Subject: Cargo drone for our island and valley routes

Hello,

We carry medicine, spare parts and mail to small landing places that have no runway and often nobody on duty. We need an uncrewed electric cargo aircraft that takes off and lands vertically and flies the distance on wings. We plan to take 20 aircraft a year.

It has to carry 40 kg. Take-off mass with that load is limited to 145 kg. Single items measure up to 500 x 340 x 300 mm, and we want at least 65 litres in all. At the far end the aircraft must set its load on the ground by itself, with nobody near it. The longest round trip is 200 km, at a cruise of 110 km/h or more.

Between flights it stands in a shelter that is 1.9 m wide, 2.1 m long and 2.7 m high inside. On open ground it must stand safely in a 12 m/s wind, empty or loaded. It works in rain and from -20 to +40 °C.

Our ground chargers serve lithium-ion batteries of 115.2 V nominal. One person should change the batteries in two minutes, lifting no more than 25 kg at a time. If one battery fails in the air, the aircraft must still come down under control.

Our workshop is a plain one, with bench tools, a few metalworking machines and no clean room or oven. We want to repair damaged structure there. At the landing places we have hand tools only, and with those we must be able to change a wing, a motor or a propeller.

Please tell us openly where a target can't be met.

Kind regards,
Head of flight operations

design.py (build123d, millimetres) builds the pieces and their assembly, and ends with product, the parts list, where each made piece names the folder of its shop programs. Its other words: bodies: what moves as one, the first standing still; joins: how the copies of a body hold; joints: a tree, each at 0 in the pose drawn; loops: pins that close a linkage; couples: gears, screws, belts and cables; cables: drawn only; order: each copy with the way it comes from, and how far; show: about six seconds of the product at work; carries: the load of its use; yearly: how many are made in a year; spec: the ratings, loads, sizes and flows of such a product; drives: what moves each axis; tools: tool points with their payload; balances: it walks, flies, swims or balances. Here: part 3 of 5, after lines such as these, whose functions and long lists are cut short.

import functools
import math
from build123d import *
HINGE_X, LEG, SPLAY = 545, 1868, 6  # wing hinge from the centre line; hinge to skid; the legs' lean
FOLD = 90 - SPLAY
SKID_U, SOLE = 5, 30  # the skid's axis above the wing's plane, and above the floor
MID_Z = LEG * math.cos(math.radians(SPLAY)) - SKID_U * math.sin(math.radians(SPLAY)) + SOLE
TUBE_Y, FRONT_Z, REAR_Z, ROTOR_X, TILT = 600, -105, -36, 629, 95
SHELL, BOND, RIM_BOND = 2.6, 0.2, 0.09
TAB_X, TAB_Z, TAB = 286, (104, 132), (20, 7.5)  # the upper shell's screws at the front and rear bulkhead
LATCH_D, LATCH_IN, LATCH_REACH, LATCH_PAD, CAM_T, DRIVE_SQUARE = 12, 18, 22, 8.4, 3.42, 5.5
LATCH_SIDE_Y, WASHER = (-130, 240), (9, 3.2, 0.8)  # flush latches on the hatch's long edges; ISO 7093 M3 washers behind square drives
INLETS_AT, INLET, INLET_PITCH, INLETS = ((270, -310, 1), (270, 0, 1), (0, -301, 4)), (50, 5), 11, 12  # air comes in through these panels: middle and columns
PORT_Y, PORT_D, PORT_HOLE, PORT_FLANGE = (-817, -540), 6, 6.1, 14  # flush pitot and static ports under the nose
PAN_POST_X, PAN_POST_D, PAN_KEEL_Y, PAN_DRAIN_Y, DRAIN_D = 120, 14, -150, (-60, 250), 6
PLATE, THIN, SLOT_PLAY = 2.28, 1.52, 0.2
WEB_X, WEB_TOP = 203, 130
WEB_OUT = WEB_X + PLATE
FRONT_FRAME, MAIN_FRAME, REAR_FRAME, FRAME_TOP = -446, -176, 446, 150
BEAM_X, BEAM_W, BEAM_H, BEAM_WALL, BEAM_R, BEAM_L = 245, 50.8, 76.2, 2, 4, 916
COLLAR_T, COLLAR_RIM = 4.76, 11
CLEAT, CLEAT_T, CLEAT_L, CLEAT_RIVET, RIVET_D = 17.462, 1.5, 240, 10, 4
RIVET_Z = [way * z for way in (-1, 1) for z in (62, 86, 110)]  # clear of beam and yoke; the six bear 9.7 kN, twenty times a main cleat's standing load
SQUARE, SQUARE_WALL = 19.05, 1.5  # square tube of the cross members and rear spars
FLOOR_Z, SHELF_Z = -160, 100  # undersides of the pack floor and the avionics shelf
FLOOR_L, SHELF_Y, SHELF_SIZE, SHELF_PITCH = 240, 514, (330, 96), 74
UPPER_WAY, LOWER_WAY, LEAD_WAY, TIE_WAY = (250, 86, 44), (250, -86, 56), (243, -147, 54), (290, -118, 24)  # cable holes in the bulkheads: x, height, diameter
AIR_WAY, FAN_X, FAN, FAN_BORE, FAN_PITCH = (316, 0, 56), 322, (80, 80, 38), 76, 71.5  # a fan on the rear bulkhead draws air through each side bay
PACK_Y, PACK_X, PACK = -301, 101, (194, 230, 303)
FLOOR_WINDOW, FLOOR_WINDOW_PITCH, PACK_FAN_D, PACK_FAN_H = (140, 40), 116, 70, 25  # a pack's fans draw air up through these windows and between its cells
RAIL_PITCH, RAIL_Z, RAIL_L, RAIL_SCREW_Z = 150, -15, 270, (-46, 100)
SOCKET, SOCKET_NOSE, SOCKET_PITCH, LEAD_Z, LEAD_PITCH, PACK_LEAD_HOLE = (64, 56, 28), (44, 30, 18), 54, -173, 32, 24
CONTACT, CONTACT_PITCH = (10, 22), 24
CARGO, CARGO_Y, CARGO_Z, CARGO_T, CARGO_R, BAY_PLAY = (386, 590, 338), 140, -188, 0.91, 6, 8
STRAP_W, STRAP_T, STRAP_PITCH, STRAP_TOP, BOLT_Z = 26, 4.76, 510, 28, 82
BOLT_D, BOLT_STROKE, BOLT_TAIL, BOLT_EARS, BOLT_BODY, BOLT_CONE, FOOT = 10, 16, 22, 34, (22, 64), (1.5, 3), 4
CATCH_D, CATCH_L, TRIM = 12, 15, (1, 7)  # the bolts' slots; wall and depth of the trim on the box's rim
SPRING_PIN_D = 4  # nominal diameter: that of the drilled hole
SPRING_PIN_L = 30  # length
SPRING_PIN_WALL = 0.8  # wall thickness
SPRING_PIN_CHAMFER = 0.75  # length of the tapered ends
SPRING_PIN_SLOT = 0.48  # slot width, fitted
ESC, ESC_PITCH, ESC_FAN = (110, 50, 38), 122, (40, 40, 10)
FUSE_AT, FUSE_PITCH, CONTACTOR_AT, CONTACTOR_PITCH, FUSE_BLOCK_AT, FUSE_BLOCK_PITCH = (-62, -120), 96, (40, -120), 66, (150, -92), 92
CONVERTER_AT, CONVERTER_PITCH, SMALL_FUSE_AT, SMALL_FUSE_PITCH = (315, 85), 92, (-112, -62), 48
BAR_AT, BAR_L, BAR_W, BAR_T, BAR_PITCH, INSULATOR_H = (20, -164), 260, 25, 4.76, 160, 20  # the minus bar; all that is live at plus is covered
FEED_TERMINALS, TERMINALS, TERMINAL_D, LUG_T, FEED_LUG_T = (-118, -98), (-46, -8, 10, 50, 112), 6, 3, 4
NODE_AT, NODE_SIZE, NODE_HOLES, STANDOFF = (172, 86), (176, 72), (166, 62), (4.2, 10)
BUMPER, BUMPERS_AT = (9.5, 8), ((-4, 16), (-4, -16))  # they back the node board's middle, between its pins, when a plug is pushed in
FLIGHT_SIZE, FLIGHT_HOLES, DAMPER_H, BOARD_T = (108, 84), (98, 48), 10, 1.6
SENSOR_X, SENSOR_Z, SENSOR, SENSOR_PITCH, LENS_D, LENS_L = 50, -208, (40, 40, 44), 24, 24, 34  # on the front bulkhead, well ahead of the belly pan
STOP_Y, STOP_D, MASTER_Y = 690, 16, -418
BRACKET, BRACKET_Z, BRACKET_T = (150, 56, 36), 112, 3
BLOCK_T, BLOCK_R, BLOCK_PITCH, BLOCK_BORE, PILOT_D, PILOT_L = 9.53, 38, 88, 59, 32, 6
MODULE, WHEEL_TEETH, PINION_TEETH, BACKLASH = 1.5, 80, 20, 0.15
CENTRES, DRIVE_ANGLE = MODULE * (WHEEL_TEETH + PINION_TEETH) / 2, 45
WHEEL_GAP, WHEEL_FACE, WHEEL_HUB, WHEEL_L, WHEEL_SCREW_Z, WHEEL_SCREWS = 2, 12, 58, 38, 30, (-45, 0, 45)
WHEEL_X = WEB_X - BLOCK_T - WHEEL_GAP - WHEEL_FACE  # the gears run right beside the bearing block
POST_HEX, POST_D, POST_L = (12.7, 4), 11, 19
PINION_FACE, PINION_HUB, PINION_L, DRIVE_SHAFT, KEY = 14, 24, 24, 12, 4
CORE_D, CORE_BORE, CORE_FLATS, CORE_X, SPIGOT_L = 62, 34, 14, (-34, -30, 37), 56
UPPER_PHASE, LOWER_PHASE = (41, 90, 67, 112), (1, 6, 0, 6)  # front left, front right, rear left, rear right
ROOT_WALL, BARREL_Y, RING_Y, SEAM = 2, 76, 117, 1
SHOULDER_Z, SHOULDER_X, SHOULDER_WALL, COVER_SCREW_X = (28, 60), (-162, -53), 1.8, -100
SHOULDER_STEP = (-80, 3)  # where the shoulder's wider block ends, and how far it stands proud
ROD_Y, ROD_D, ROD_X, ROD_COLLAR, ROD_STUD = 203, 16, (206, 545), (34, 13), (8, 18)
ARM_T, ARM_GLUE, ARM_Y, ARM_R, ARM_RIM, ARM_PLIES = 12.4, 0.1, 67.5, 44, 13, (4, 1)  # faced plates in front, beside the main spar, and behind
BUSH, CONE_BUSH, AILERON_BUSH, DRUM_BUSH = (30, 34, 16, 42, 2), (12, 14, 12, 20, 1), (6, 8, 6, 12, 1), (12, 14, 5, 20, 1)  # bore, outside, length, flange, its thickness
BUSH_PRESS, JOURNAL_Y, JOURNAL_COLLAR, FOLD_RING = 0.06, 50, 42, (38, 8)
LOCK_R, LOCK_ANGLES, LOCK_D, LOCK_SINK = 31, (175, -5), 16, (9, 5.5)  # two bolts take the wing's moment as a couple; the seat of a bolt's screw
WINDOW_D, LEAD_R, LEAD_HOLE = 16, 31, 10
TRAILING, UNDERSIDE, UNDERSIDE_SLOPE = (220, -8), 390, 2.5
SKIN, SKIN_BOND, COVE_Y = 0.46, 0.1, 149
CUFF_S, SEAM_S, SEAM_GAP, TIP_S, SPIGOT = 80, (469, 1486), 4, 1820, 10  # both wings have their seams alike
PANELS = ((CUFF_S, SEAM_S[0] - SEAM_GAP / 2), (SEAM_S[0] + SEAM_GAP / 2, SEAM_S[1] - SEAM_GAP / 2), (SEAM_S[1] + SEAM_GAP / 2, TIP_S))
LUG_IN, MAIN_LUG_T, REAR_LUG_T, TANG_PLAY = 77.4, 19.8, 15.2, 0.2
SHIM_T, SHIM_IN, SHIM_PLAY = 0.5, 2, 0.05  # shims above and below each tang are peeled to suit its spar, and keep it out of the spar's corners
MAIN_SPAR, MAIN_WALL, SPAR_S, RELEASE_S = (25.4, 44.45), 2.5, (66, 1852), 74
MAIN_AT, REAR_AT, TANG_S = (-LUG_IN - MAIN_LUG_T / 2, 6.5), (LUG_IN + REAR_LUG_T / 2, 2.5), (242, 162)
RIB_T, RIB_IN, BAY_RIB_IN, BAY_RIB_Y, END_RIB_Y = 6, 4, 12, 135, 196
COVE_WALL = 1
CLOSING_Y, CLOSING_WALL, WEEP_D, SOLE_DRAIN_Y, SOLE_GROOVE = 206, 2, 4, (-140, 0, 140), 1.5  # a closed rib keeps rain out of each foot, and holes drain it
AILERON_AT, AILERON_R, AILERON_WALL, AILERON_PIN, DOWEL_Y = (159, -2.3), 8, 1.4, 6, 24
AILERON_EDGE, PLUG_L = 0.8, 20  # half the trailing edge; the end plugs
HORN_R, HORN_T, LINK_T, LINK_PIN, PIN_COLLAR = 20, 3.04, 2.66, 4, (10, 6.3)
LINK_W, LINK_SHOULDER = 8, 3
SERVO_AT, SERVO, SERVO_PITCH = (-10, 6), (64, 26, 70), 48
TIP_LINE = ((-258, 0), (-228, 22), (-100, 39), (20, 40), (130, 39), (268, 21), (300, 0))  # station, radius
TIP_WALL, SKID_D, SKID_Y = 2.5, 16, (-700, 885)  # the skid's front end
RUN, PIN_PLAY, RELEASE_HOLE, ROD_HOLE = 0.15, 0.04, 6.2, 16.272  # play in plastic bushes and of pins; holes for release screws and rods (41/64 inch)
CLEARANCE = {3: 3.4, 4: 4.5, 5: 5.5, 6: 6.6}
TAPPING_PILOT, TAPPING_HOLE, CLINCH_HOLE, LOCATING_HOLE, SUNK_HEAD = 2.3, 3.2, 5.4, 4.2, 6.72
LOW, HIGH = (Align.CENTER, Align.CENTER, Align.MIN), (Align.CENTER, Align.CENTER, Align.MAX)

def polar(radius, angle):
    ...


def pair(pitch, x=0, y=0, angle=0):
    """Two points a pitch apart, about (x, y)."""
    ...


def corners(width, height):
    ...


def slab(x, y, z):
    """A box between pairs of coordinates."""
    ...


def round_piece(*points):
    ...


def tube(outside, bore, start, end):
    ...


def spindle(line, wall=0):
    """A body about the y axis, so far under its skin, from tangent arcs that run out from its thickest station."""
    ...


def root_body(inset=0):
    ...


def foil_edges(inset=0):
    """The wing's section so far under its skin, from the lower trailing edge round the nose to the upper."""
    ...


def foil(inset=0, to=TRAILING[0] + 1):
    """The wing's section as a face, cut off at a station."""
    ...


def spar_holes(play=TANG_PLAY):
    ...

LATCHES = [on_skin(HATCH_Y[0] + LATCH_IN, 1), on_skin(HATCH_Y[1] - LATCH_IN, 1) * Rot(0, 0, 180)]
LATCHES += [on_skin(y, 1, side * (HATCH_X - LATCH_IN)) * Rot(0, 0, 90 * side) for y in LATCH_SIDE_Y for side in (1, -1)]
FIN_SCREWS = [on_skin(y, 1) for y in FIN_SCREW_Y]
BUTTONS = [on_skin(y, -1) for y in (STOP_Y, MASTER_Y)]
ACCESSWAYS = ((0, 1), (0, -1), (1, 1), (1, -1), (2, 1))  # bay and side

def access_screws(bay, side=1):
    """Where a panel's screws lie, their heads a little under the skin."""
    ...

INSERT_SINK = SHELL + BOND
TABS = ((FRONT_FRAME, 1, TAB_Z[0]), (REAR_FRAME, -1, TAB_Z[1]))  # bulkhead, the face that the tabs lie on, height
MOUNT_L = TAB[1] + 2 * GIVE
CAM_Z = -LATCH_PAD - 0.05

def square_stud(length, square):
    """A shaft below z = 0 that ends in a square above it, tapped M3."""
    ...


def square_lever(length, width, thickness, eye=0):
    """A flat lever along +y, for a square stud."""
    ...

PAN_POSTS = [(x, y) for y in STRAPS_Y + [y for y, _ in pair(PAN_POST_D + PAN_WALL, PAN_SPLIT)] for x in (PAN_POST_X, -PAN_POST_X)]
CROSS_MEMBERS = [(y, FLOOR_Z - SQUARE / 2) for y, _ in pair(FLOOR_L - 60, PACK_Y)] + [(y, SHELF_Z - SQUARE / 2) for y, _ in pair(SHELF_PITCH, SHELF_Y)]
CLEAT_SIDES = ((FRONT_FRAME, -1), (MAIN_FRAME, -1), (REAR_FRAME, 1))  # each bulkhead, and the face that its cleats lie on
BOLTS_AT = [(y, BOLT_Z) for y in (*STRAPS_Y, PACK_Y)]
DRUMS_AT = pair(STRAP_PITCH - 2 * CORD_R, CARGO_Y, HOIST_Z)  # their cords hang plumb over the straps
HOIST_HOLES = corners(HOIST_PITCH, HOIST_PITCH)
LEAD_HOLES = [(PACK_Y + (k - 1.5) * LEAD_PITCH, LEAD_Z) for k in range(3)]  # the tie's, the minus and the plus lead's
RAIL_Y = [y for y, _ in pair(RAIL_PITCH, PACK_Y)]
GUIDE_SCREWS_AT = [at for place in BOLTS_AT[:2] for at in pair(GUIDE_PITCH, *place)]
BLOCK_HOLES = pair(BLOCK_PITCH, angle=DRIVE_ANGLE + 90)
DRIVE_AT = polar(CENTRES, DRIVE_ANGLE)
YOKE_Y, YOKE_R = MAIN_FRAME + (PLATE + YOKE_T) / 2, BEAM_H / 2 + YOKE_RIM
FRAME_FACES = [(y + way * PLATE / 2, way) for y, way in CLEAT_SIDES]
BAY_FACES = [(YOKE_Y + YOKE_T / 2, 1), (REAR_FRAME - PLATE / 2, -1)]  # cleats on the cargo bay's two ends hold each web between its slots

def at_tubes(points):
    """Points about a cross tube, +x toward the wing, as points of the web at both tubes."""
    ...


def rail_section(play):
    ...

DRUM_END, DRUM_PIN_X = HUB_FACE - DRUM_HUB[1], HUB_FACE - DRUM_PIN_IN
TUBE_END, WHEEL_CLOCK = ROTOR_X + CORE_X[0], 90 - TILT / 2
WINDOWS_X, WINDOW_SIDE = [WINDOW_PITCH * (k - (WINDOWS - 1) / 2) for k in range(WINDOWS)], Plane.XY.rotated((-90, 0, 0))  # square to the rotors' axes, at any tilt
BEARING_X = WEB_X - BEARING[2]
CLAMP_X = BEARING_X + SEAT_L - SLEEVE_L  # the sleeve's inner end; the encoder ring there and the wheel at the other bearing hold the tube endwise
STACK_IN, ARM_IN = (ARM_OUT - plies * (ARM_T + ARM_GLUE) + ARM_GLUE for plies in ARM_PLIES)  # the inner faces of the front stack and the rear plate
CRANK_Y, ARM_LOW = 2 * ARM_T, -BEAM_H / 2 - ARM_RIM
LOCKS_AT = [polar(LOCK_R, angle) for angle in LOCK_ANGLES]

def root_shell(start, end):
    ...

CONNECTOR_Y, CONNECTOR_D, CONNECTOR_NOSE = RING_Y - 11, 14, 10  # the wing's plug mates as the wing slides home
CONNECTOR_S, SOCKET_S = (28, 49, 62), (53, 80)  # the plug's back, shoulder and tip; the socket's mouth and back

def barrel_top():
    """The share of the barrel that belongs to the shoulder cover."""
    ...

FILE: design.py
def make_shoulder_cover():
    (inner, outer), (low, top), wall, (step, proud) = SHOULDER_X, SHOULDER_Z, SHOULDER_WALL, SHOULDER_STEP
    barrel, share = root_shell(-BARREL_Y, BARREL_Y), barrel_top()
    with BuildPart() as block:
        with BuildSketch(Plane.XZ):
            with BuildLine():
                Polyline((inner, low), (-10, low), (-10, top - 9), (outer, top), (inner, top), close=True)
            make_face()
        extrude(amount=BARREL_Y - 0.05, both=True)
        add(slab((inner, step), (-BARREL_Y - proud, BARREL_Y + proud), SHOULDER_Z))
        add(root_body(ROOT_WALL / 2), mode=Mode.SUBTRACT)
    with BuildPart() as cover:
        add(barrel)
        add(share, mode=Mode.INTERSECT)
        add(block.part)
        with BuildSketch(Plane.XZ):
            with BuildLine():
                Polyline((inner - 1, low - 1), (-10, low - 1), (-10, top - 9 - wall), (outer - 0.3, top - wall), (inner - 1, top - wall), close=True)
            make_face()
        extrude(amount=BARREL_Y - wall, both=True, mode=Mode.SUBTRACT)
        with Locations(*[(x, y, top) for x, y in pair(2 * ARM_Y, COVER_SCREW_X, 0, 90)]):
            Hole(CLEARANCE[3] / 2, 5)
    return cover.part


BELLY_SEAT = ARM_R + 3


def make_root_belly():
    barrel, share = root_shell(-BARREL_Y, BARREL_Y), barrel_top()
    bosses = [Solid.make_cylinder(5.5, 10, Plane((0, y, -ARM_R - 10))).intersect(root_body(ROOT_WALL / 2)).solid() for y in (-ARM_Y, ARM_Y)]
    with BuildPart() as belly:
        add(barrel)
        add(share.moved(Pos(0, 0, -0.2)), mode=Mode.SUBTRACT)
        add(slab((-60, 0), (-BARREL_Y, BARREL_Y), (SHOULDER_Z[0] - 9, 60)), mode=Mode.SUBTRACT)
        add(bosses)
        with Locations(*[Pos(0, y, -BELLY_SEAT - 10) * Rot(180, 0, 0) for y in (-ARM_Y, ARM_Y)]):
            CounterBoreHole(CLEARANCE[3] / 2, 3, 10, 20)
    return belly.part


def make_support_rod():
    """Its stud screws into the cone."""
    (start, end), r, (stud, length) = ROD_X, ROD_D / 2, ROD_STUD
    return round_piece((r - 2, start), (r, start), (r, end), (stud / 2, end), (stud / 2, end + length - 1), (stud / 2 - 1, end + length), (0, end + length), (0, end - length), (r - 2, end - length))


def make_rod_collar():
    """It bears on the beam, so that the rod ties the shaft's end; slackened, it lets the rod screw out of the cone."""
    with BuildPart() as collar:
        add(tube(ROD_COLLAR[0], ROD_D, -ROD_COLLAR[1], 0))
        Box(ROD_COLLAR[0], 1.6, 2 * ROD_COLLAR[1], align=(Align.MIN, Align.CENTER, Align.CENTER), mode=Mode.SUBTRACT)
    return collar.part


# ---------------------------------------------------------------- wings

INSIDE_SKIN = SKIN + SKIN_BOND
END_RIB_S = (PANELS[0][1] - RIB_IN - RIB_T / 2, PANELS[2][0] + RIB_T / 2)  # the outer one lies flush with its skin's edge, and leaves no gutter
BAY_RIB_S = (sum(PANELS[0]) / 2, PANELS[1][0] + BAY_RIB_IN, PANELS[1][1] - BAY_RIB_IN, sum(PANELS[2]) / 2)
BUSH_FACE = (END_RIB_S[0] + RIB_T / 2 + AILERON_BUSH[4], END_RIB_S[1] - RIB_T / 2 - AILERON_BUSH[4])
HORN_S = BUSH_FACE[0] + PIN_COLLAR[1] + 0.2
PLUGS_S = (HORN_S + HORN_T, BUSH_FACE[1] - PIN_COLLAR[1] - 0.2)
AILERON_S = (PLUGS_S[0], PLUGS_S[1] + RIB_IN)
LINK_S, LINK_L = HORN_S - LINK_SHOULDER / 2, math.dist(SERVO_AT, AILERON_AT)
SERVO_HOLES = pair(SERVO_PITCH, *SERVO_AT)
WING_POCKETS = ((-150, 1.5, 70, 30), (0, 6.5, 120, 30))  # station, height, length and depth of the lightening holes


def skin(panel, to=TRAILING[0] + 1):
    outer, inner = foil_edges(), foil_edges(SKIN)
    with BuildPart() as sheet:
        with BuildSketch(Plane.YZ):
            add(Face(Wire([*outer, *inner, Edge.make_line(outer[0] @ 0, inner[0] @ 0), Edge.make_line(outer[-1] @ 1, inner[-1] @ 1)])))
            with Locations((to, 0)):
                Rectangle(TRAILING[0], TRAILING[0], align=(Align.MIN, Align.CENTER), mode=Mode.SUBTRACT)
        extrude(amount=(panel[1] - panel[0]) / 2, both=True)
    return sheet.part


def make_root_skin():
    return skin(PANELS[0])


def make_middle_skin():
    return skin(PANELS[1], COVE_Y)


def make_tip_skin():
    return skin(PANELS[2])


def rib(to, pockets, holes=()):
    section, spars = foil(INSIDE_SKIN, to), spar_holes()
    with BuildPart() as piece:
        with BuildSketch():
            add(section)
            add(spars, mode=Mode.SUBTRACT)
            for y, z, length, depth in pockets:
                with Locations((y, z)):
                    SlotOverall(length, depth, mode=Mode.SUBTRACT)
            for size, places in holes:
                with Locations(*places):
                    Circle(size / 2, mode=Mode.SUBTRACT)
        extrude(amount=RIB_T / 2, both=True)
    return piece.part


def make_bay_rib():
    return rib(BAY_RIB_Y, WING_POCKETS)


def make_end_rib():
    return rib(END_RIB_Y, WING_POCKETS[:1], ((AILERON_BUSH[1], [AILERON_AT]), (14, [SERVO_AT]), (CLEARANCE[3], SERVO_HOLES), (22, [(50, 5)])))


def make_left_closing_rib():
    """It roofs the tip skin when the aircraft stands; its hollow side faces the foot."""
    whole, room, collars = rib(CLOSING_Y, (), ((AILERON_BUSH[1], [AILERON_AT]),)), foil(INSIDE_SKIN + CLOSING_WALL, BAY_RIB_Y), spar_holes(2 * CLOSING_WALL)
    with BuildPart() as closing:
        add(whole)
        with BuildSketch(Plane.XY.offset(CLOSING_WALL - RIB_T / 2)):
            add(room)
            add(collars, mode=Mode.SUBTRACT)
        extrude(amount=RIB_T, mode=Mode.SUBTRACT)
    return closing.part


def make_right_closing_rib():
    return mirror(make_left_closing_rib(), Plane.XY)


FOAM_L, COVE_WEB_L = BAY_RIB_S[2] - BAY_RIB_S[1] - RIB_T - BOND, BAY_RIB_S[2] - BAY_RIB_S[1] + RIB_T


def foam_section(start, end):
    section, spars = foil(INSIDE_SKIN, end), spar_holes()
    with BuildSketch() as core:
        add(section)
        add(spars, mode=Mode.SUBTRACT)
        with Locations((start, 0)):
            Rectangle(TRAILING[0], TRAILING[0], align=(Align.MAX, Align.CENTER), mode=Mode.SUBTRACT)
        for y, z, length, depth in WING_POCKETS:
            with Locations((y, z)):
                SlotOverall(length, depth, mode=Mode.SUBTRACT)
    return core.sketch


def foam_core(start, end):
    """It bonds the middle skin to the spars all over, so that the skin neither wrinkles nor bulges"""
    section = foam_section(start, end)
    with BuildPart() as core:
        extrude(section, FOAM_L / 2, both=True)
    return core.part


def make_nose_core():
    return foam_core(-TRAILING[0] - 1, MAIN_AT[0] - SKIN_BOND)


def make_main_core():
    return foam_core(MAIN_AT[0] + SKIN_BOND, BAY_RIB_Y - SKIN_BOND)


def spar(size, wall, depth):
    with BuildPart() as piece:
        with BuildSketch(Plane.YZ.offset(SPAR_S[0])):
            Rectangle(*size)
            Rectangle(size[0] - 2 * wall, size[1] - 2 * wall, mode=Mode.SUBTRACT)
        extrude(amount=SPAR_S[1] - SPAR_S[0])
        with Locations((RELEASE_S, 0, size[1] / 2)):
            Hole(RELEASE_HOLE / 2, depth)
    return piece.part


def make_main_spar():
    return spar(MAIN_SPAR, MAIN_WALL, 2 * MAIN_WALL)


def make_rear_spar():
    return spar((SQUARE, SQUARE), SQUARE_WALL, SQUARE)  # its screw bears on both walls


def make_cove_web():
    """Its flanges are bonded to both edges of the middle skin, and close the torsion box."""
    outside, inside = foil(INSIDE_SKIN, COVE_Y), foil(INSIDE_SKIN + COVE_WALL, COVE_Y)
    with BuildPart() as web:
        with BuildSketch():
            add(outside)
            add(inside, mode=Mode.SUBTRACT)
            add(outside & Pos(BAY_RIB_Y, 0) * Rectangle(2 * COVE_WALL, TRAILING[0], mode=Mode.PRIVATE))
            with Locations((BAY_RIB_Y, 0)):
                Rectangle(2 * TRAILING[0], TRAILING[0], align=(Align.MAX, Align.CENTER), mode=Mode.SUBTRACT)
        extrude(amount=COVE_WEB_L / 2, both=True)
    return web.part


AILERON_TAIL = Vector(TRAILING[0], TRAILING[1] + 0.8) - Vector(*AILERON_AT)
DOWEL_AT = tuple(AILERON_TAIL.normalized() * DOWEL_Y)[:2]


def aileron_outline(inset=0):
    """About its hinge, so far under its skin."""
    lean, taper = math.degrees(math.atan2(AILERON_TAIL.Y, AILERON_TAIL.X)), (AILERON_R - AILERON_EDGE) / AILERON_TAIL.length
    spread, tail = math.degrees(math.acos(taper)), AILERON_TAIL - AILERON_TAIL.normalized() * inset / taper
    with BuildSketch() as outline:
        with BuildLine():
            nose = ThreePointArc(*[polar(AILERON_R - inset, lean + a) for a in (spread, 180, -spread)])
            Polyline(nose @ 1, *[tail + Vector(*polar(AILERON_EDGE, lean + a)) for a in (-90, 90)], nose @ 0)
        make_face()
    return outline.sketch


def make_aileron_plug():
    outline = aileron_outline(AILERON_WALL + 0.15)
    with BuildPart() as plug:
        with BuildSketch():
            add(outline)
            Rectangle(2 * DOWEL_Y + 24, 2 * HORN_R, mode=Mode.INTERSECT)
            for size, place in ((AILERON_PIN + 0.1, (0, 0)), (3.1, DOWEL_AT)):
                with Locations(place):
                    Circle(size / 2, mode=Mode.SUBTRACT)
        extrude(amount=PLUG_L / 2, both=True)
    return plug.part


def make_aileron():
    outside, inside = aileron_outline(), aileron_outline(AILERON_WALL)
    with BuildPart() as aileron:
        with BuildSketch():
            add(outside)
            add(inside, mode=Mode.SUBTRACT)
        extrude(amount=(AILERON_S[1] - AILERON_S[0]) / 2, both=True)
    return aileron.part


def make_aileron_horn():
    outline = aileron_outline()
    with BuildPart() as horn:
        with BuildSketch():
            add(outline)
            Rectangle(2 * DOWEL_Y + 14, 2 * HORN_R, mode=Mode.INTERSECT)
            SlotCenterPoint((0, HORN_R / 2), (0, HORN_R), 9)
            for size, place in ((AILERON_PIN + 0.1, (0, 0)), (3.1, DOWEL_AT), (3, (0, HORN_R))):
                with Locations(place):
                    Circle(size / 2, mode=Mode.SUBTRACT)
        extrude(amount=HORN_T / 2, both=True)
    return horn.part


PIN_ENDS = (-PIN_COLLAR[1] - 9, 16)


def make_aileron_pin():
    """The collar's face toward the aileron lies on z = 0."""
    r, journal, collar, (low, high) = (AILERON_PIN - PIN_PLAY) / 2, (AILERON_PIN - RUN) / 2, PIN_COLLAR[0] / 2, PIN_ENDS
    return round_piece((0, low), (journal - 0.5, low), (journal, low + 0.5), (journal, -PIN_COLLAR[1]), (collar, -PIN_COLLAR[1]), (collar, 0), (r, 0), (r, high - 0.5), (r - 0.5, high), (0, high))


def make_aileron_link():
    with BuildPart() as link:
        with BuildSketch():
            SlotCenterToCenter(LINK_L, LINK_W)
            with Locations(*pair(LINK_L)):
                Circle(LINK_W / 2 + 0.5)
                Circle(LINK_PIN / 2, mode=Mode.SUBTRACT)
        extrude(amount=LINK_T / 2, both=True)
    return link.part


def make_link_screw():
    """A shoulder screw; its shoulder ends on z = 0."""
    with BuildPart() as screw:
        r, top = LINK_PIN / 2 - 0.02, LINK_SHOULDER + 2.5
        add(round_piece((0, -3), (1.5, -3), (1.5, 0), (r, 0), (r, LINK_SHOULDER), (3.5, LINK_SHOULDER), (3.5, top), (0, top)))
        with BuildSketch(Plane.XY.offset(top)):
            RegularPolygon(1, 6, major_radius=False)
        extrude(amount=-1.8, mode=Mode.SUBTRACT)
    return screw.part


def make_servo_case():
    with BuildPart() as case:
        with BuildSketch():
            RectangleRounded(*SERVO[:2], 3)
        extrude(amount=-SERVO[2])
        Hole(4.02, 12)
        with Locations(*pair(SERVO_PITCH)):
            Hole(3 / 2, 8)
    return case.part


SERVO_FACE = END_RIB_S[0] - RIB_T / 2
SERVO_ARM_S = HORN_S - LINK_SHOULDER - HORN_T


def make_servo_output():
    return square_stud(SERVO_ARM_S - SERVO_FACE + 11.5, HORN_T - 0.1)


def make_servo_arm():
    return square_lever(HORN_R, 8, HORN_T, 3)


def wing_plug(start, joint, way):
    """A length of the wing's section that ends in a spigot for the skin."""
    whole, spigot = foil(), foil(INSIDE_SKIN, END_RIB_Y)
    with BuildPart() as plug:
        extrude(Plane.YZ.offset(joint) * whole, start - joint, dir=(1, 0, 0))
        extrude(Plane.YZ.offset(joint) * spigot, way * SPIGOT, dir=(1, 0, 0))
    return plug.part


@functools.cache
def make_left_root_cuff():
    plug, spars = wing_plug(15, CUFF_S, 1), spar_holes()
    with BuildPart() as cuff:
        add(plug)
        add(root_body(-1.5), mode=Mode.SUBTRACT)
        extrude(Plane.YZ * spars, 2 * CUFF_S, dir=(1, 0, 0), mode=Mode.SUBTRACT)
        with Locations((0, *MAIN_AT)):
            Box(2 * SPAR_S[0], MAIN_LUG_T + 0.6, MAIN_SPAR[1] + 4, mode=Mode.SUBTRACT)  # room for the lug's fillets
        with BuildSketch(Plane.YZ.offset(CUFF_S - 24)):
            for y, z, length, depth in ((-152, 1.5, 90, 38), (-10, 7, 120, 42), (140, -1, 40, 11)):
                with Locations((y, z)):
                    SlotOverall(length, depth)
        extrude(amount=CUFF_S, mode=Mode.SUBTRACT)
        with Locations((CUFF_S, CONNECTOR_Y, 0)):
            Cylinder(CONNECTOR_D / 2 + 0.1, 2 * CUFF_S, rotation=(0, 90, 0), mode=Mode.SUBTRACT)
        with Locations(*[(RELEASE_S, y, z) for y, z in (MAIN_AT, REAR_AT)]):
            Cylinder(5.45, 50, align=LOW, mode=Mode.SUBTRACT)  # the release screws' heads key it to the spars
        with Locations((RELEASE_S, *REAR_AT)):
            Cylinder(CLEARANCE[6] / 2, SQUARE / 2 + 2, align=HIGH, mode=Mode.SUBTRACT)
    return cuff.part


def make_right_root_cuff():
    return mirror(make_left_root_cuff(), Plane.YZ)


def make_wing_connector():
    r, nose, (back, shoulder, tip) = CONNECTOR_D / 2, CONNECTOR_NOSE / 2, CONNECTOR_S
    return round_piece((0, back), (r - 0.5, back), (r, back + 0.5), (r, shoulder), (nose, shoulder), (nose, tip - 2), (nose - 1.5, tip), (0, tip))


def make_wing_socket():
    r, bore, (mouth, back), floor = CONNECTOR_D / 2, CONNECTOR_NOSE / 2 + 0.1, SOCKET_S, CONNECTOR_S[2] + 1
    return round_piece((0, floor), (bore, floor), (bore, mouth + 1), (bore + 1, mouth), (r, mouth), (r, back), (0, back))


def tip_body(wall):
    return spindle(TIP_LINE, wall).rotate(Axis.Y, 90).moved(Pos(LEG, 0, SKID_U))


@functools.cache
def make_left_tip_pod():
    outer, room, neck, spars, sockets = tip_body(0), tip_body(TIP_WALL), wing_plug(LEG - 12, TIP_S, -1), spar_holes(), spar_holes(6)
    sole = Plane(Pos(LEG, 0, SKID_U) * Rot(0, 90 + SPLAY, 0)).offset(SOLE)
    with BuildPart() as hollow:
        add(room)
        split(bisect_by=sole.offset(-2 * TIP_WALL), keep=Keep.BOTTOM)
        with BuildSketch(Plane.YZ.offset(TIP_S - SPIGOT)):
            for y, z, length, depth in ((-152, 1.5, 80, 30), (-5, 7, 120, 38)):
                with Locations((y, z)):
                    SlotOverall(length, depth)
        extrude(amount=LEG - TIP_S)
        with Locations(*[(LEG, y, SKID_U) for y in (TIP_LINE[0][0], TIP_LINE[-1][0])]):
            Cylinder(SKID_D / 2 + 4, 120, rotation=(90, 0, 0), mode=Mode.SUBTRACT)  # sleeves for the skid
        extrude(Plane.YZ.offset(TIP_S) * sockets, 2 * (LEG - TIP_S), dir=(1, 0, 0), mode=Mode.SUBTRACT)
    with BuildPart() as pod:
        add(outer)
        add(neck)
        add(hollow.part, mode=Mode.SUBTRACT)
        extrude(Plane.YZ.offset(SPAR_S[1]) * spars, 2 * (SPAR_S[1] - TIP_S), dir=(-1, 0, 0), mode=Mode.SUBTRACT)
        with Locations((LEG, 0, SKID_U)):
            Cylinder(SKID_D / 2 + 0.1, 800, rotation=(90, 0, 0), mode=Mode.SUBTRACT)
        split(bisect_by=sole, keep=Keep.BOTTOM)  # a flat sole, so long that the aircraft drops back onto it if it is rocked onto its skids
        with Locations(sole):
            Box(DRAIN_D + 2, 800, 2 * SOLE_GROOVE, mode=Mode.SUBTRACT)  # it keeps the drains open on flat ground
            with Locations(*[(0, y) for y in SOLE_DRAIN_Y]):
                Hole(DRAIN_D / 2, 2 * TIP_WALL + 1)
        with Locations(*[(SPAR_S[1] + WEEP_D / 4, *at) for at in (MAIN_AT, REAR_AT)]):
            Cylinder(WEEP_D / 2, 2 * MAIN_SPAR[0], rotation=(90, 0, 0), mode=Mode.SUBTRACT)  # the spars drain into the pod
    return pod.part


def make_right_tip_pod():
    return mirror(make_left_tip_pod(), Plane.YZ)


def make_skid_rod():
    return round_piece((0, SKID_Y[0]), (SKID_D / 2 - 2, SKID_Y[0]), (SKID_D / 2, SKID_Y[0] + 2), (SKID_D / 2, SKID_Y[1] - 2), (SKID_D / 2 - 2, SKID_Y[1]), (0, SKID_Y[1]))


# ---------------------------------------------------------------- power and avionics

def make_battery_pack():
    """The left one; it stands on z = 0."""
    groove = rail_section(0.3)
    with BuildPart() as pack:
        with BuildSketch():
            RectangleRounded(*PACK[:2], 8)
            with Locations(*[Pos(WEB_X - PACK_X, y - PACK_Y) * Rot(0, 0, 90) for y in RAIL_Y]):
                add(groove, mode=Mode.SUBTRACT)
        extrude(amount=PACK[2])
        Box(SOCKET_NOSE[0] + 1.2, SOCKET_NOSE[1] + 1.2, SOCKET_NOSE[2] - THIN + 0.5, align=LOW, mode=Mode.SUBTRACT)
        with Locations(*pair(CONTACT_PITCH)):
            Cylinder(CONTACT[0] / 2 + 0.03, SOCKET_NOSE[2] + CONTACT[1], align=LOW, mode=Mode.SUBTRACT)  # its plus and minus sleeves
        with Locations(*pair(SOCKET_PITCH)):
            Cylinder(4, 3, align=LOW, mode=Mode.SUBTRACT)
        with Locations((PACK[0] / 2, 0, BOLT_Z - FLOOR_Z - THIN)):
            Cylinder(CATCH_D / 2, 20, rotation=(0, 90, 0), mode=Mode.SUBTRACT)
        with Locations((0, 0, PACK[2] - PACK_FAN_H)):
            Box(FLOOR_WINDOW[0] + 10, FLOOR_WINDOW_PITCH + FLOOR_WINDOW[1], 12, align=HIGH, mode=Mode.SUBTRACT)  # the room under the fans
        with BuildSketch():
            with Locations(*pair(FLOOR_WINDOW_PITCH, angle=90)):
                with GridLocations(0, INLET_PITCH, 1, 3):
                    SlotOverall(FLOOR_WINDOW[0] - 10, INLET[1])  # air channels
        extrude(amount=PACK[2] - PACK_FAN_H, mode=Mode.SUBTRACT)
        with BuildSketch(Plane.XY.offset(PACK[2])):
            with Locations(*pair(PACK[0] / 2)):
                Circle(PACK_FAN_D / 2)
                Circle(PACK_FAN_D / 4, mode=Mode.SUBTRACT)
                with PolarLocations(0, 3, angular_range=180):
                    Rectangle(PACK_FAN_D + 2, 2, mode=Mode.SUBTRACT)
        extrude(amount=-PACK_FAN_H, mode=Mode.SUBTRACT)
        with BuildSketch(Plane.YZ):
            with Locations((0, PACK[2])):
                RectangleRounded(130, 56, 12)  # handle
                RectangleRounded(106, 40, 6, mode=Mode.SUBTRACT)
        extrude(amount=9, both=True)
    return pack.part


def make_pack_socket():
    with BuildPart() as socket:
        Box(*SOCKET, align=HIGH)
        with BuildSketch():
            RectangleRounded(*SOCKET_NOSE[:2], 2)
        extrude(amount=SOCKET_NOSE[2])
        chamfer(socket.faces().sort_by(Axis.Z)[-1].edges(), 1.5)
        with Locations(*pair(SOCKET_PITCH)):
            Hole(3 / 2, 9)
    return socket.part


def make_socket_contact():
    """It floats in its socket, and a pack's sleeve springs onto it."""
    r, length = CONTACT[0] / 2, CONTACT[1]
    return round_piece((0, 0), (r, 0), (r, length - 2), (r - 1.5, length), (0, length))


def footed_unit(size, pitch, fins=0):
    """A cased unit on a foot with two screw holes; its terminals lie under its cover."""
    with BuildPart() as unit:
        with BuildSketch():
            RectangleRounded(pitch + 10, min(size[1], 30), 4)
            with Locations(*pair(pitch)):
                Circle(CLEARANCE[4] / 2, mode=Mode.SUBTRACT)
        extrude(amount=FOOT)
        with BuildSketch():
            RectangleRounded(*size[:2], 4)
        extrude(amount=size[2])
        if fins:
            with Locations((0, 0, size[2])):
                with GridLocations(0, size[1] / (fins + 1), 1, fins):
                    Box(size[0], 3, FIN_DEPTH, align=HIGH, mode=Mode.SUBTRACT)
    return unit.part


FUSE, CONTACTOR, FUSE_BLOCK, CONVERTER, SMALL_FUSE = (84, 36, 42), (54, 50, 56), (80, 96, 40), (80, 60, 36), (36, 16, 18)
FIN_DEPTH, TERMINAL_H = 10, 26


def make_motor_controller():
    """Two fans of its own blow down into its fins."""
    case = footed_unit(ESC, ESC_PITCH, fins=8)
    with BuildPart() as controller:
        add(case)
        with BuildSketch(Plane.XY.offset(ESC[2])):
            with Locations(*pair(ESC_FAN[0] + 4)):
                RectangleRounded(*ESC_FAN[:2], 3)
                Circle(ESC_FAN[0] / 2 - 1.5, mode=Mode.SUBTRACT)
                Circle(ESC_FAN[0] / 4)
        extrude(amount=ESC_FAN[2])
    return controller.part


def make_main_fuse():
    return footed_unit(FUSE, FUSE_PITCH)


def make_branch_fuse_block():
    return footed_unit(FUSE_BLOCK, FUSE_BLOCK_PITCH)


def make_converter_fuse():
    return footed_unit(SMALL_FUSE, SMALL_FUSE_PITCH)


def make_contactor():
    return footed_unit(CONTACTOR, CONTACTOR_PITCH)


def make_converter():
    return footed_unit(CONVERTER, CONVERTER_PITCH, fins=7)

def make_bay_fan():
    """It blows toward z = 0."""
    with BuildPart() as fan:
        with BuildSketch():
            RectangleRounded(*FAN[:2], 4)
            Circle(FAN_BORE / 2, mode=Mode.SUBTRACT)
            with Locations(*corners(FAN_PITCH, FAN_PITCH)):
                Circle(CLEARANCE[4] / 2, mode=Mode.SUBTRACT)
        extrude(amount=FAN[2])
        Cylinder(FAN_BORE / 4, FAN[2] - 1, align=LOW)
        with PolarLocations(0, 2, angular_range=180):
            Box(FAN[0] - 1, 3, FOOT, align=LOW)  # struts
        with Locations((0, 0, 0.6 * FAN[2])):
            with PolarLocations(FAN_BORE / 3, 7):
                Box(FAN_BORE / 4, FAN[2] / 2, 1.2, rotation=(50, 0, 0))
    return fan.part


def make_bus_bar():
    with BuildPart() as bar:
        with BuildSketch():
            RectangleRounded(BAR_L, BAR_W, 3)
            with Locations(*pair(BAR_PITCH)):
                Circle(CLEARANCE[5] / 2, mode=Mode.SUBTRACT)
            with Locations(*[(y, 0) for y in FEED_TERMINALS + TERMINALS]):
                Circle(TERMINAL_D / 2, mode=Mode.SUBTRACT)
        extrude(amount=BAR_T)
    return bar.part


LUG_MOUTH, FEED_MOUTH = Plane((24, 0, 17), z_dir=(1, 0, 1)), Plane((40, 0, 9), z_dir=(1, 0, 0))


def make_cable_lug():
    with BuildPart() as lug:
        with BuildSketch():
            Circle(7.5)
            Rectangle(18, 15, align=(Align.MIN, Align.CENTER))
            Circle(TERMINAL_D / 2 + 0.2, mode=Mode.SUBTRACT)
        extrude(amount=LUG_T)
        with BuildSketch(LUG_MOUTH):
            Circle(5.5)
        extrude(amount=-17)
    return lug.part


def make_feed_lug():
    pitch = FEED_TERMINALS[1] - FEED_TERMINALS[0]
    with BuildPart() as lug:
        with BuildSketch():
            with Locations((-pitch / 2 + 3, 0)):
                RectangleRounded(pitch + 26, BAR_W - 1, 4)
            with Locations((0, 0), (-pitch, 0)):
                Circle(TERMINAL_D / 2 + 0.2, mode=Mode.SUBTRACT)
        extrude(amount=FEED_LUG_T)
        with BuildSketch(FEED_MOUTH):
            Circle(8.5)
        extrude(amount=-28)
    return lug.part


def make_bar_insulator():
    with BuildPart() as insulator:
        with BuildSketch():
            RegularPolygon(16 / 2, 6, major_radius=False)
        extrude(amount=INSULATOR_H)
        Cylinder(5 / 2, 7, align=LOW, mode=Mode.SUBTRACT)
        with Locations((0, 0, INSULATOR_H)):
            Hole(5 / 2, 9)
    return insulator.part


def make_board_damper():
    return round_piece((0, -6), (1.5, -6), (1.5, 0), (4, 0), (4, DAMPER_H), (1.5, DAMPER_H), (1.5, DAMPER_H - 5), (0, DAMPER_H - 5))


def grommet(hole, thickness=PLATE):
    """It lies about the middle of a frame plate."""
    bore, seat, lip, face = hole / 2 - 1.5, hole / 2, hole / 2 + 1.2, thickness / 2
    return round_piece((bore, -face - 1.5), (seat, -face - 1.5), (lip, -face), (seat, -face), (seat, face), (lip, face), (seat, face + 1.5), (bore, face + 1.5))


def board(size, holes):
    with BuildPart() as piece:
        with BuildSketch():
            RectangleRounded(*size, 3)
            with Locations(*corners(*holes)):
                Circle(3.2 / 2, mode=Mode.SUBTRACT)
        extrude(amount=BOARD_T)
    return piece.part


def make_flight_board():
    return board(FLIGHT_SIZE, FLIGHT_HOLES)


def make_node_board():
    return board(NODE_SIZE, NODE_HOLES)


MODULE_CASE, MODULE_X, ANTENNA, ANTENNA_X = (44, 66, 18), 85, (28, 58), 146


def make_board_bumper():
    """Drawn free: the board squeezes it a little."""
    d, height = BUMPER
    return round_piece((0, 0), (d / 2, 0), (d / 2 - 1, height), (0, height))


def make_radio_module():
    with BuildPart() as module:
        Box(*MODULE_CASE, align=LOW)
        fillet(module.edges().filter_by(Axis.Z), 4)
        chamfer(module.faces().sort_by(Axis.Z)[-1].edges(), 1)
    return module.part


def make_antenna():
    with BuildPart() as antenna:
        Cylinder(ANTENNA[0] / 2, ANTENNA[1], align=LOW)
        fillet(antenna.edges().sort_by(Axis.Z)[-1], 8)
    return antenna.part


def make_ground_sensor():
    """Its back lies on z = 0 and it looks along -y."""
    with BuildPart() as sensor:
        Box(*SENSOR, align=LOW)
        fillet(sensor.edges().filter_by(Axis.Y), 4)
        with Locations((0, 0, SENSOR[2] / 2)):
            Cylinder(LENS_D / 2 - 2, LENS_L, rotation=(90, 0, 0), align=LOW)
        with Locations(*pair(SENSOR_PITCH)):
            Cylinder(4 / 2, 8, align=LOW, mode=Mode.SUBTRACT)
    return sensor.part


def make_stop_button():
    return round_piece((0, -22), (STOP_D / 2, -22), (STOP_D / 2, 0.8), (11, 0.8), (11, 5), (7, 5), (7, 11), (15, 11), (15, 16), (10, 20), (0, 21))


def make_stop_contact_block():
    with BuildPart() as block:
        with Locations((0, 0, -SHELL - 0.1)):
            Cylinder(11, 6, align=HIGH)
        with Locations((0, 0, -SHELL - 6)):
            Box(24, 20, 28, align=HIGH)
        Cylinder(STOP_D / 2, 22, align=HIGH, mode=Mode.SUBTRACT)
    return block.part


def make_master_switch():
    return round_piece((0, -26), (STOP_D / 2 - 1, -26), (STOP_D / 2 - 1, -15), (STOP_D / 2, -15), (STOP_D / 2, 0), (10, 0), (10, 1.2), (9, 2), (6.1, 2), (6, 2.3), (0, 2.3))


def make_master_switch_nut():
    with BuildPart() as nut:
        with BuildSketch(Plane.XY.offset(-SHELL - 0.2)):
            RegularPolygon(19 / 2, 6, major_radius=False)
            Circle(STOP_D / 2, mode=Mode.SUBTRACT)
        extrude(amount=-3)
    return nut.part


def make_pressure_port():
    """Its face lies flush with the skin, its flange is bonded inside it, and a hose goes on behind."""
    seat = -SHELL - 0.15
    return round_piece((0.6, 0), (PORT_D / 2, 0), (PORT_D / 2, seat), (PORT_FLANGE / 2, seat), (PORT_FLANGE / 2, seat - 1.5), (1.6, seat - 1.5), (1.6, -14), (0.6, -14))


# ---------------------------------------------------------------- standard parts

def socket_screw(profile, key, top):
    with BuildPart() as screw:
        add(round_piece(*profile))
        with BuildSketch(Plane.XY.offset(top)):
            RegularPolygon(key / 2, 6, major_radius=False)
        extrude(amount=-0.55 * key, mode=Mode.SUBTRACT)
    return screw.part


def shank(d, length):
    return (0, -length), (d / 2 - 0.4, -length), (d / 2, 0.4 - length), (d / 2, 0)


def cap_screw(d, length):
    head, key = {3: (5.5, 2.5), 4: (7, 3), 5: (8.5, 4)}[d]
    return socket_screw((*shank(d, length), (head / 2, 0), (head / 2, 0.9 * d), (0.45 * head, d), (0, d)), key, d)


def button_screw(d, length):
    head, key = {3: (5.7, 2), 4: (7.6, 2.5), 5: (9.5, 3), 6: (10.5, 4)}[d]
    return socket_screw((*shank(d, length), (head / 2, 0), (head / 2, 0.08 * d), (0.4 * head, 0.33 * d), (0.22 * head, 0.55 * d), (0, 0.55 * d)), key, 0.55 * d)


def sunk_screw(length):
    """M3; the top of its head lies on z = 0."""
    return socket_screw((*shank(3, length)[:3], (1.5, 1.5 - SUNK_HEAD / 2), (SUNK_HEAD / 2, 0), (0, 0)), 2, 0)


def set_screw(d, length):
    return socket_screw((*shank(d, length), (0, 0)), d / 2, 0)


def lock_nut(d):
    across, body, height = {3: (5.5, 2.4, 4), 4: (7, 3.2, 5)}[d]
    with BuildPart() as nut:
        with BuildSketch():
            RegularPolygon(across / 2, 6, major_radius=False)
        extrude(amount=body)
        with Locations((0, 0, body)):
            Cone(0.47 * across, 0.4 * across, height - body, align=LOW)
        Hole(d / 2)
    return nut.part


def flange_nut():
    with BuildPart() as nut:
        add(round_piece((3, 0), (7.1, 0), (7.1, 1.1), (4.9, 2), (3, 2)))
        with BuildSketch():
            RegularPolygon(10 / 2, 6, major_radius=False)
        extrude(amount=6)
        Hole(6 / 2)
    return nut.part


def large_washer():
    return tube(*WASHER[:2], 0, WASHER[2])


def clinch_nut():
    return round_piece((2, -0.9), (CLINCH_HOLE / 2, -0.9), (CLINCH_HOLE / 2, 0), (3.95, 0), (3.95, 2), (2, 2))


def clinch_stud(d, length):
    return round_piece((0, 0), (d / 2, 0), (d / 2, length - 0.5), (d / 2 - 0.5, length), (0, length))


def tapping_screw(length=9.5):
    return round_piece((0, -length), (0.3, -length), (1.45, 2.3 - length), (1.45, 0), (2.75, 0), (2.75, 1.4), (1.8, 2.4), (0, 2.4))


def rivet(cleats=1):
    grip, r = PLATE + cleats * CLEAT_T, RIVET_D / 2
    return round_piece((0, 2.4), (2.3, 1.7), (3.5, 0), (r, 0), (r, -grip), (3.5, -grip), (2.3, -grip - 1.7), (0, -grip - 2.4))


def dowel(d, length):
    return round_piece((0, 0), (d / 2 - 0.3, 0), (d / 2, 0.3), (d / 2, length - 0.3), (d / 2 - 0.3, length), (0, length))


def make_spring_pin_pin():
    with BuildPart() as pin:
        with Locations((0, 0, -SPRING_PIN_L / 2)):
            Cylinder(SPRING_PIN_D / 2, SPRING_PIN_L)
            chamfer(pin.edges().filter_by(GeomType.CIRCLE), SPRING_PIN_CHAMFER, 0.5 * SPRING_PIN_WALL)
            Cylinder(SPRING_PIN_D / 2 - SPRING_PIN_WALL, SPRING_PIN_L, mode=Mode.SUBTRACT)
        with Locations((0, -SPRING_PIN_D / 2, -SPRING_PIN_L / 2)):
            Box(SPRING_PIN_SLOT, SPRING_PIN_D, SPRING_PIN_L, mode=Mode.SUBTRACT)
    return pin.part


def e_clip(groove, outside, thickness):
    with BuildPart() as clip:
        with BuildSketch():
            Circle(outside / 2)
            Circle(groove / 2, mode=Mode.SUBTRACT)
            Rectangle(outside, 0.84 * groove, align=(Align.MIN, Align.CENTER), mode=Mode.SUBTRACT)
        extrude(amount=thickness)
    return clip.part


def flanged_bush(bore, outside, length, flange, thickness):
    """The flange's underside lies on z = 0; the bush is oversize for an H7 seat."""
    end, seat = thickness - length, (outside + BUSH_PRESS) / 2
    return round_piece((bore / 2, end), (seat - 0.3, end), (seat, end + 0.8), (seat, 0), (flange / 2, 0), (flange / 2, thickness), (bore / 2, thickness))


# ---------------------------------------------------------------- where the copies lie

X, Y, Z = Vector(1, 0, 0), Vector(0, 1, 0), Vector(0, 0, 1)
SIDES, ENDS = (1, -1), (-1, 1)  # left, right; front, rear
FUSELAGE, FLIP = Pos(0, 0, MID_Z), Rot(180, 0, 0)
TUBES = [FUSELAGE * Pos(0, -TUBE_Y, FRONT_Z), FUSELAGE * Pos(0, TUBE_Y, REAR_Z) * Rot(0, 0, 180)]  # +y points to the wing, +x to the drive
CLOCKS = (WHEEL_CLOCK, 180 - WHEEL_CLOCK)
PODS = [Pos(side * ROTOR_X, *tuple(at.position)[1:]) * Rot(0, 0, 90 - 90 * side) for at in TUBES for side in SIDES]
MOTORS = [pod * turn * Pos(0, 0, CORE_FLATS / 2) for turn in (Pos(), FLIP) for pod in PODS]  # the upper four, then the lower four
BELLS = [Pos(motor.position) * Rot(0, 0, phase) * (FLIP if k > 3 else Pos()) for k, (motor, phase) in enumerate(zip(MOTORS, UPPER_PHASE + LOWER_PHASE))]
HANDS = {"Right hand propeller": (0, 3), "Right hand pusher propeller": (5, 6), "Left hand propeller": (1, 2), "Left hand pusher propeller": (4, 7)}
FAIRINGS = [pod * Rot(90 + 90 * end * side, 0, 0) for end in ENDS for pod, side in zip(PODS, 2 * SIDES)]  # the front halves, then the rear ones
VENTED = ("Vented fairing", "Right vented fairing")


def facing(origin, z, y):
    """A place in the fuselage, by the ways that its z and y point."""
    return FUSELAGE * Location(Plane(origin, y.cross(z), z))


def on_web(side, y, z, out=0):
    """On a web's outer face, z pointing outward."""
    return facing((side * (WEB_OUT + out), y, z), X * side, Z)


def on_frame(x, y, z, way=-1):
    """Across the fuselage, z pointing forward (-1) or aft (1)."""
    return facing((x, y, z), Y * way, Z)


def on_tube(at, x, point=(0, 0), way=1, angle=0):
    """Along a cross tube, z pointing to the drive's side (1) or away from it."""
    return at * Location(Plane((x, *point), (0, *polar(1, angle)), (way, 0, 0)))


def on_hinge(side, y, point=(0, 0), way=0, angle=0):
    """Along a wing hinge; x points outward and y up, or z along the hinge (way) and x at an angle to the horizon."""
    u, v = polar(1, angle)
    return FUSELAGE * Location(Plane((side * (HINGE_X + point[0]), y, point[1]), (side * u, 0, v), (0, way or -side, 0)))


def root(side, fold=0):
    return FUSELAGE * Pos(side * HINGE_X, 0, 0) * Rot(0, side * fold, 0)


def wing(side):
    return root(side, FOLD)


def turned(side, end):
    """Turns a left rear piece that is alike above and below to its side and end."""
    return Rot(0, 90 - 90 * side, 0) * Rot(90 - 90 * end, 0, 0)


def on_wing(side, span, point=(0, 0), way=0):
    """Across a wing; x points aft and y up, or z outboard (1) or inboard (-1) and y up."""
    normal = way * side or 1
    return wing(side) * Location(Plane((side * span, *point), (0, normal, 0), (normal, 0, 0)))


def on_each(places, points, z=0):
    return [at * Pos(x, y, z) for at in places for x, y in points]


def each_side(place):
    return [at for side in SIDES for at in place(side)]


CLEAT_TURN = {(1, 1): 0, (-1, 1): 90, (-1, -1): 180, (1, -1): 270}
CLEATS_AT = [(side, y, way) for faces in (FRAME_FACES, BAY_FACES) for side in SIDES for y, way in faces]
CARGO_AT, SHELF_AT = FUSELAGE * Pos(0, CARGO_Y, CARGO_Z), FUSELAGE * Pos(0, SHELF_Y, SHELF_Z)
WEB_BOLTS = [on_web(side, *at) * Rot(0, 0, 90) for at in BOLTS_AT for side in SIDES]  # front cargo, rear cargo, packs
LOCKS = each_side(lambda side: [on_hinge(side, -STACK_IN, at, 1, angle + 90) for at, angle in zip(LOCKS_AT, LOCK_ANGLES)])  # inner, outer
FOLD_READERS = [on_hinge(side, ARM_IN, LOCKS_AT[0], -1, LOCK_ANGLES[0] - 90 * side) for side in SIDES]
GEARBOXES = [on_tube(at, WEB_OUT, DRIVE_AT, 1, DRIVE_ANGLE) for at in TUBES]
READERS, TILT_RINGS = [on_tube(at, BLOCK_T - WEB_X, angle=DRIVE_ANGLE) for at in TUBES], [on_tube(at, -CLAMP_X) for at in TUBES]
PINIONS = [on_tube(at, WHEEL_X + (WHEEL_FACE + PINION_FACE) / 2, DRIVE_AT, -1, DRIVE_ANGLE + (180 - WHEEL_TEETH * (clock - DRIVE_ANGLE)) / PINION_TEETH) for at, clock in zip(TUBES, CLOCKS)]
WHEELS = [on_tube(at, WHEEL_X + WHEEL_FACE, way=-1, angle=clock) for at, clock in zip(TUBES, CLOCKS)]
CRANKS = [on_hinge(side, CRANK_Y, angle=-FOLD) for side in SIDES]
CAMS = [FUSELAGE * at * Pos(0, 0, CAM_Z) * FLIP for at in LATCHES]
SERVO_PIN, HORN_PIN = (SERVO_AT[0], SERVO_AT[1] + HORN_R), (AILERON_AT[0], AILERON_AT[1] + HORN_R)
LINK_AT = Vector(*SERVO_PIN) / 2 + Vector(*HORN_PIN) / 2
LINK_ANGLE = math.degrees(math.atan2(HORN_PIN[1] - SERVO_PIN[1], HORN_PIN[0] - SERVO_PIN[0]))
BOTH_BEARINGS = [on_tube(at, way * BEARING_X, way=way) for at in TUBES for way in SIDES]
GROMMETS = {"Signal grommet": UPPER_WAY[2], "Phase grommet": LOWER_WAY[2], "Supply grommet": LEAD_WAY[2], "Tie grommet": TIE_WAY[2], "Pack lead grommet": PACK_LEAD_HOLE, "Hinge grommet": LEAD_HOLE}
STOP_BUTTON, MASTER_SWITCH = (FUSELAGE * at for at in BUTTONS)
CROSS_TUBES = [TUBES[0], TUBES[1] * Rot(0, 180, 0)]
STOP_POSTS = [on_tube(at, WEB_X - BLOCK_T - POST_L, hole) for at in TUBES for hole in BLOCK_HOLES]
BRACKET_AT = FUSELAGE * Pos(0, FRONT_FRAME - PLATE / 2, BRACKET_Z)
ON_BRACKET = BRACKET_AT * Pos(0, -(BRACKET[1] + BRACKET_T) / 2, BRACKET_T)
FANS = [on_frame(side * FAN_X, REAR_FRAME - PLATE / 2, 0) for side in SIDES]
MAIN_LUGS, REAR_LUGS = ([on_hinge(side, y, angle=-FOLD) for side in SIDES] for y, _ in (MAIN_AT, REAR_AT))
HOISTS = [facing((0, *at), X * side, Z) for at, side in zip(DRUMS_AT, SIDES)]  # z points to the gear motor: the front one lies on the left web, the rear one on the right
DRUM_ENDS = [at * turn for at in HOISTS for turn in (Pos(), Rot(0, 180, 0))]  # the driven end, then the idle one
LOCK_BOLTS = [at * Pos(0, 0, -BOLT_STROKE) * FLIP for at in LOCKS]
BAYS = [f"{bay} {side}" for bay in ("Front", "Main") for side in ("left", "right")] + ["Pack"]
PANEL_NAMES, FRAME_NAMES = ([f"{bay} {part}" for bay in BAYS] for part in ("panel", "frame"))
PANEL_SCREWS = [FUSELAGE * at for bay, side in ACCESSWAYS for at in access_screws(bay, side)]
SILLS, STRIPS = ("Front sill", "Rear sill", "Front left sill", "Front right sill", "Rear left sill", "Rear right sill"), ("Nose strip", "Tail strip")
HOUSINGS = ("Front left housing", "Front right housing", "Rear left housing", "Rear right housing")
CUSHIONS, DUCTS, DUCT_SEALS = ("Front shell cushion", "Main shell cushion", "Rear shell cushion"), ("Left duct", "Right duct"), ("Left duct seal", "Right duct seal")
FLANKS = ("Left flank panel", "Right flank panel", "Left rear flank panel", "Right rear flank panel")
LUG_ANGLES = (180, 180, 0, 0, 0)  # from the front: two for the front controllers, the converter's, two for the rear controllers


def on_terminal(side, along, angle=0, out=0):
    """On the face of the minus bar, x along the lug."""
    return FUSELAGE * Location(Plane((side * (WEB_OUT + INSULATOR_H + BAR_T + out), BAR_AT[0] + along, BAR_AT[1]), (0, *polar(1, angle)), X * side))


def shims(lugs, height, tang):
    return [at * Pos(0, height + way * (tang + SHIM_T) / 2) * Rot(90, 0, 0) for at in lugs for way in SIDES]


PLACES = {
    **{name: [FUSELAGE] for name in ("Upper shell", "Lower shell", "Hatch", "Hatch seal", *FLANKS, "Front belly pan", "Rear belly pan", "Fin", *SILLS, *STRIPS, *HOUSINGS)},
    **{name: [FUSELAGE] for name in (*PANEL_NAMES, *FRAME_NAMES, *CUSHIONS, *DUCTS, *DUCT_SEALS)},
    "Housing pad": [on_web(side, *at) for at in at_tubes([(0, 0)]) for side in SIDES],
    "Panel insert": on_each(PANEL_SCREWS, [(0, 0)], -INSERT_SINK),
    "Panel screw, thread lock": PANEL_SCREWS,
    "Fin screw": [FUSELAGE * at * Pos(0, 0, -SHELL) * FLIP for at in FIN_SCREWS],
    "Shell nut": [on_frame(side * TAB_X, y - way * PLATE / 2, z, -way) for y, way, z in TABS for side in SIDES],
    "Shell mount": [on_frame(side * TAB_X, y + way * (PLATE + MOUNT_L + end * MOUNT_L) / 2, z, way * end) for y, way, z in TABS for side in SIDES for end in ENDS],
    "Shell screw, thread lock": [on_frame(side * TAB_X, y + way * (PLATE / 2 + MOUNT_L), z, way) for y, way, z in TABS for side in SIDES],
    "Latch barrel": [FUSELAGE * at for at in LATCHES],
    "Latch stud": CAMS,
    "Latch cam": CAMS,
    "Cam washer": on_each(CAMS, [(0, 0)], CAM_T),
    "Cam screw, thread lock": on_each(CAMS, [(0, 0)], CAM_T + WASHER[2]),

    "Keel web": [facing((side * (WEB_X + PLATE / 2), 0, 0), X, Z) for side in SIDES],
    "Front bulkhead": [on_frame(0, FRONT_FRAME, 0)],
    "Main bulkhead": [on_frame(0, MAIN_FRAME, 0)],
    "Rear bulkhead": [on_frame(0, REAR_FRAME, 0)],
    "Cleat": [FUSELAGE * Pos(side * WEB_X, y) * Rot(0, 0, CLEAT_TURN[-side, way]) for side, y, way in CLEATS_AT],
    "Web rivet": [on_web(side, y + way * CLEAT_RIVET, z) for side, y, way in CLEATS_AT for z in RIVET_Z],
    "Bulkhead rivet": each_side(lambda side: [on_frame(side * (WEB_X - CLEAT_RIVET), y - way * PLATE / 2, z, -way) for y, way in CLEAT_SIDES[:2] for z in RIVET_Z]),
    "Long bulkhead rivet": each_side(lambda side: [on_frame(side * (WEB_X - CLEAT_RIVET), REAR_FRAME - PLATE / 2 - CLEAT_T, z) for z in RIVET_Z]),
    "Signal grommet": each_side(lambda side: [on_frame(side * UPPER_WAY[0], y, UPPER_WAY[1]) for y, _ in CLEAT_SIDES]),
    "Phase grommet": each_side(lambda side: [on_frame(side * LOWER_WAY[0], y, LOWER_WAY[1]) for y, _ in CLEAT_SIDES]),
    "Supply grommet": [on_frame(side * LEAD_WAY[0], MAIN_FRAME, LEAD_WAY[1]) for side in SIDES],
    "Tie grommet": [on_frame(side * TIE_WAY[0], MAIN_FRAME, TIE_WAY[1]) for side in SIDES],
    "Pack lead grommet": each_side(lambda side: [on_web(side, *at, -PLATE / 2) for at in LEAD_HOLES]),
    "Side beam": [on_frame(side * BEAM_X, 0, 0) for side in SIDES],
    "Beam liner": [on_frame(side * BEAM_X, YOKE_Y, 0) for side in SIDES],
    "Beam collar": each_side(lambda side: [on_frame(side * BEAM_X, y + way * (PLATE + COLLAR_T) / 2, 0, way) for y, way in CLEAT_SIDES]),
    "Wing yoke": [on_frame(0, YOKE_Y, 0)],
    "Cross member": [facing((0, *at), X, Z) for at in CROSS_MEMBERS],
    "Pack floor": [FUSELAGE * Pos(0, PACK_Y, FLOOR_Z)],
    "Avionics shelf": [SHELF_AT],
    "Nose bracket": [BRACKET_AT],
    "Pack rail": each_side(lambda side: [facing((side * WEB_X, y, RAIL_Z), Z, X * -side) for y in RAIL_Y]),
    "Rail screw": each_side(lambda side: [on_web(side, y, z) for y in RAIL_Y for z in RAIL_SCREW_Z]),
    "Box guide": each_side(lambda side: [facing((side * WEB_X, *at), X * -side, Z) for at in BOLTS_AT[:2]]),
    "Guide screw": each_side(lambda side: [on_web(side, *at) for at in GUIDE_SCREWS_AT]),

    "Cargo tub": [CARGO_AT],
    "Cargo end wall": [on_frame(0, CARGO_Y + end * (CARGO[1] / 2 - CARGO_T), CARGO_Z + (CARGO[2] + CARGO_T) / 2, end) for end in ENDS],
    "Cargo strap": on_each([CARGO_AT], pair(STRAP_PITCH, angle=90), -STRAP_T),
    "Cargo rim trim": [CARGO_AT * Pos(0, 0, CARGO[2])],
    "Pan screw": on_each([FUSELAGE], PAN_POSTS, CARGO_Z + CARGO_T),
    "Bolt actuator": WEB_BOLTS,
    "Catch bolt": WEB_BOLTS,
    "Hoist drum": HOISTS,
    "Drum hub": DRUM_ENDS,
    "Drum pin": [at * Pos(0, SPRING_PIN_L / 2, DRUM_PIN_X) * Rot(-90, 0, 0) for at in DRUM_ENDS],
    "Hoist cord": DRUM_ENDS,
    "Drum axle": DRUM_ENDS[1::2],
    "Drum bush": [at * Pos(0, 0, -WEB_X) for at in HOISTS],
    "Hoist gearbox": on_each(HOISTS, [(0, 0)], WEB_OUT),
    "Hoist gearbox shaft": HOISTS,
    "Hoist screw, thread lock": on_each([at * FLIP for at in HOISTS], HOIST_HOLES, -WEB_X),

    "Cross tube": CROSS_TUBES,
    "Window liner": on_each(CROSS_TUBES, [(x, 0) for x in WINDOWS_X]),
    "Bearing block": [on_tube(at, way * WEB_X, way=way, angle=DRIVE_ANGLE) for at in TUBES for way in SIDES],
    "Block screw, thread lock": [on_tube(at, -WEB_OUT, hole, -1) for at in TUBES for hole in BLOCK_HOLES],
    "Stop screw, thread lock": [on_tube(at, WEB_OUT, hole) for at in TUBES for hole in BLOCK_HOLES],
    "Tilt bearing outer ring": BOTH_BEARINGS,
    "Tilt bearing inner ring": BOTH_BEARINGS,
    "Bearing sleeve": BOTH_BEARINGS[1::2],
    "Tilt wheel": WHEELS,
    "Wheel screw, thread lock": [at * Rot(0, 0, angle) * Pos(WHEEL_HUB / 2, 0, WHEEL_SCREW_Z) * Rot(0, 90, 0) for at in WHEELS for angle in WHEEL_SCREWS],
    "Tilt gearbox": GEARBOXES,
    "Tilt gearbox shaft": [at * Pos(0, 0, PINION_L) * FLIP for at in PINIONS],
    "Tilt pinion": PINIONS,
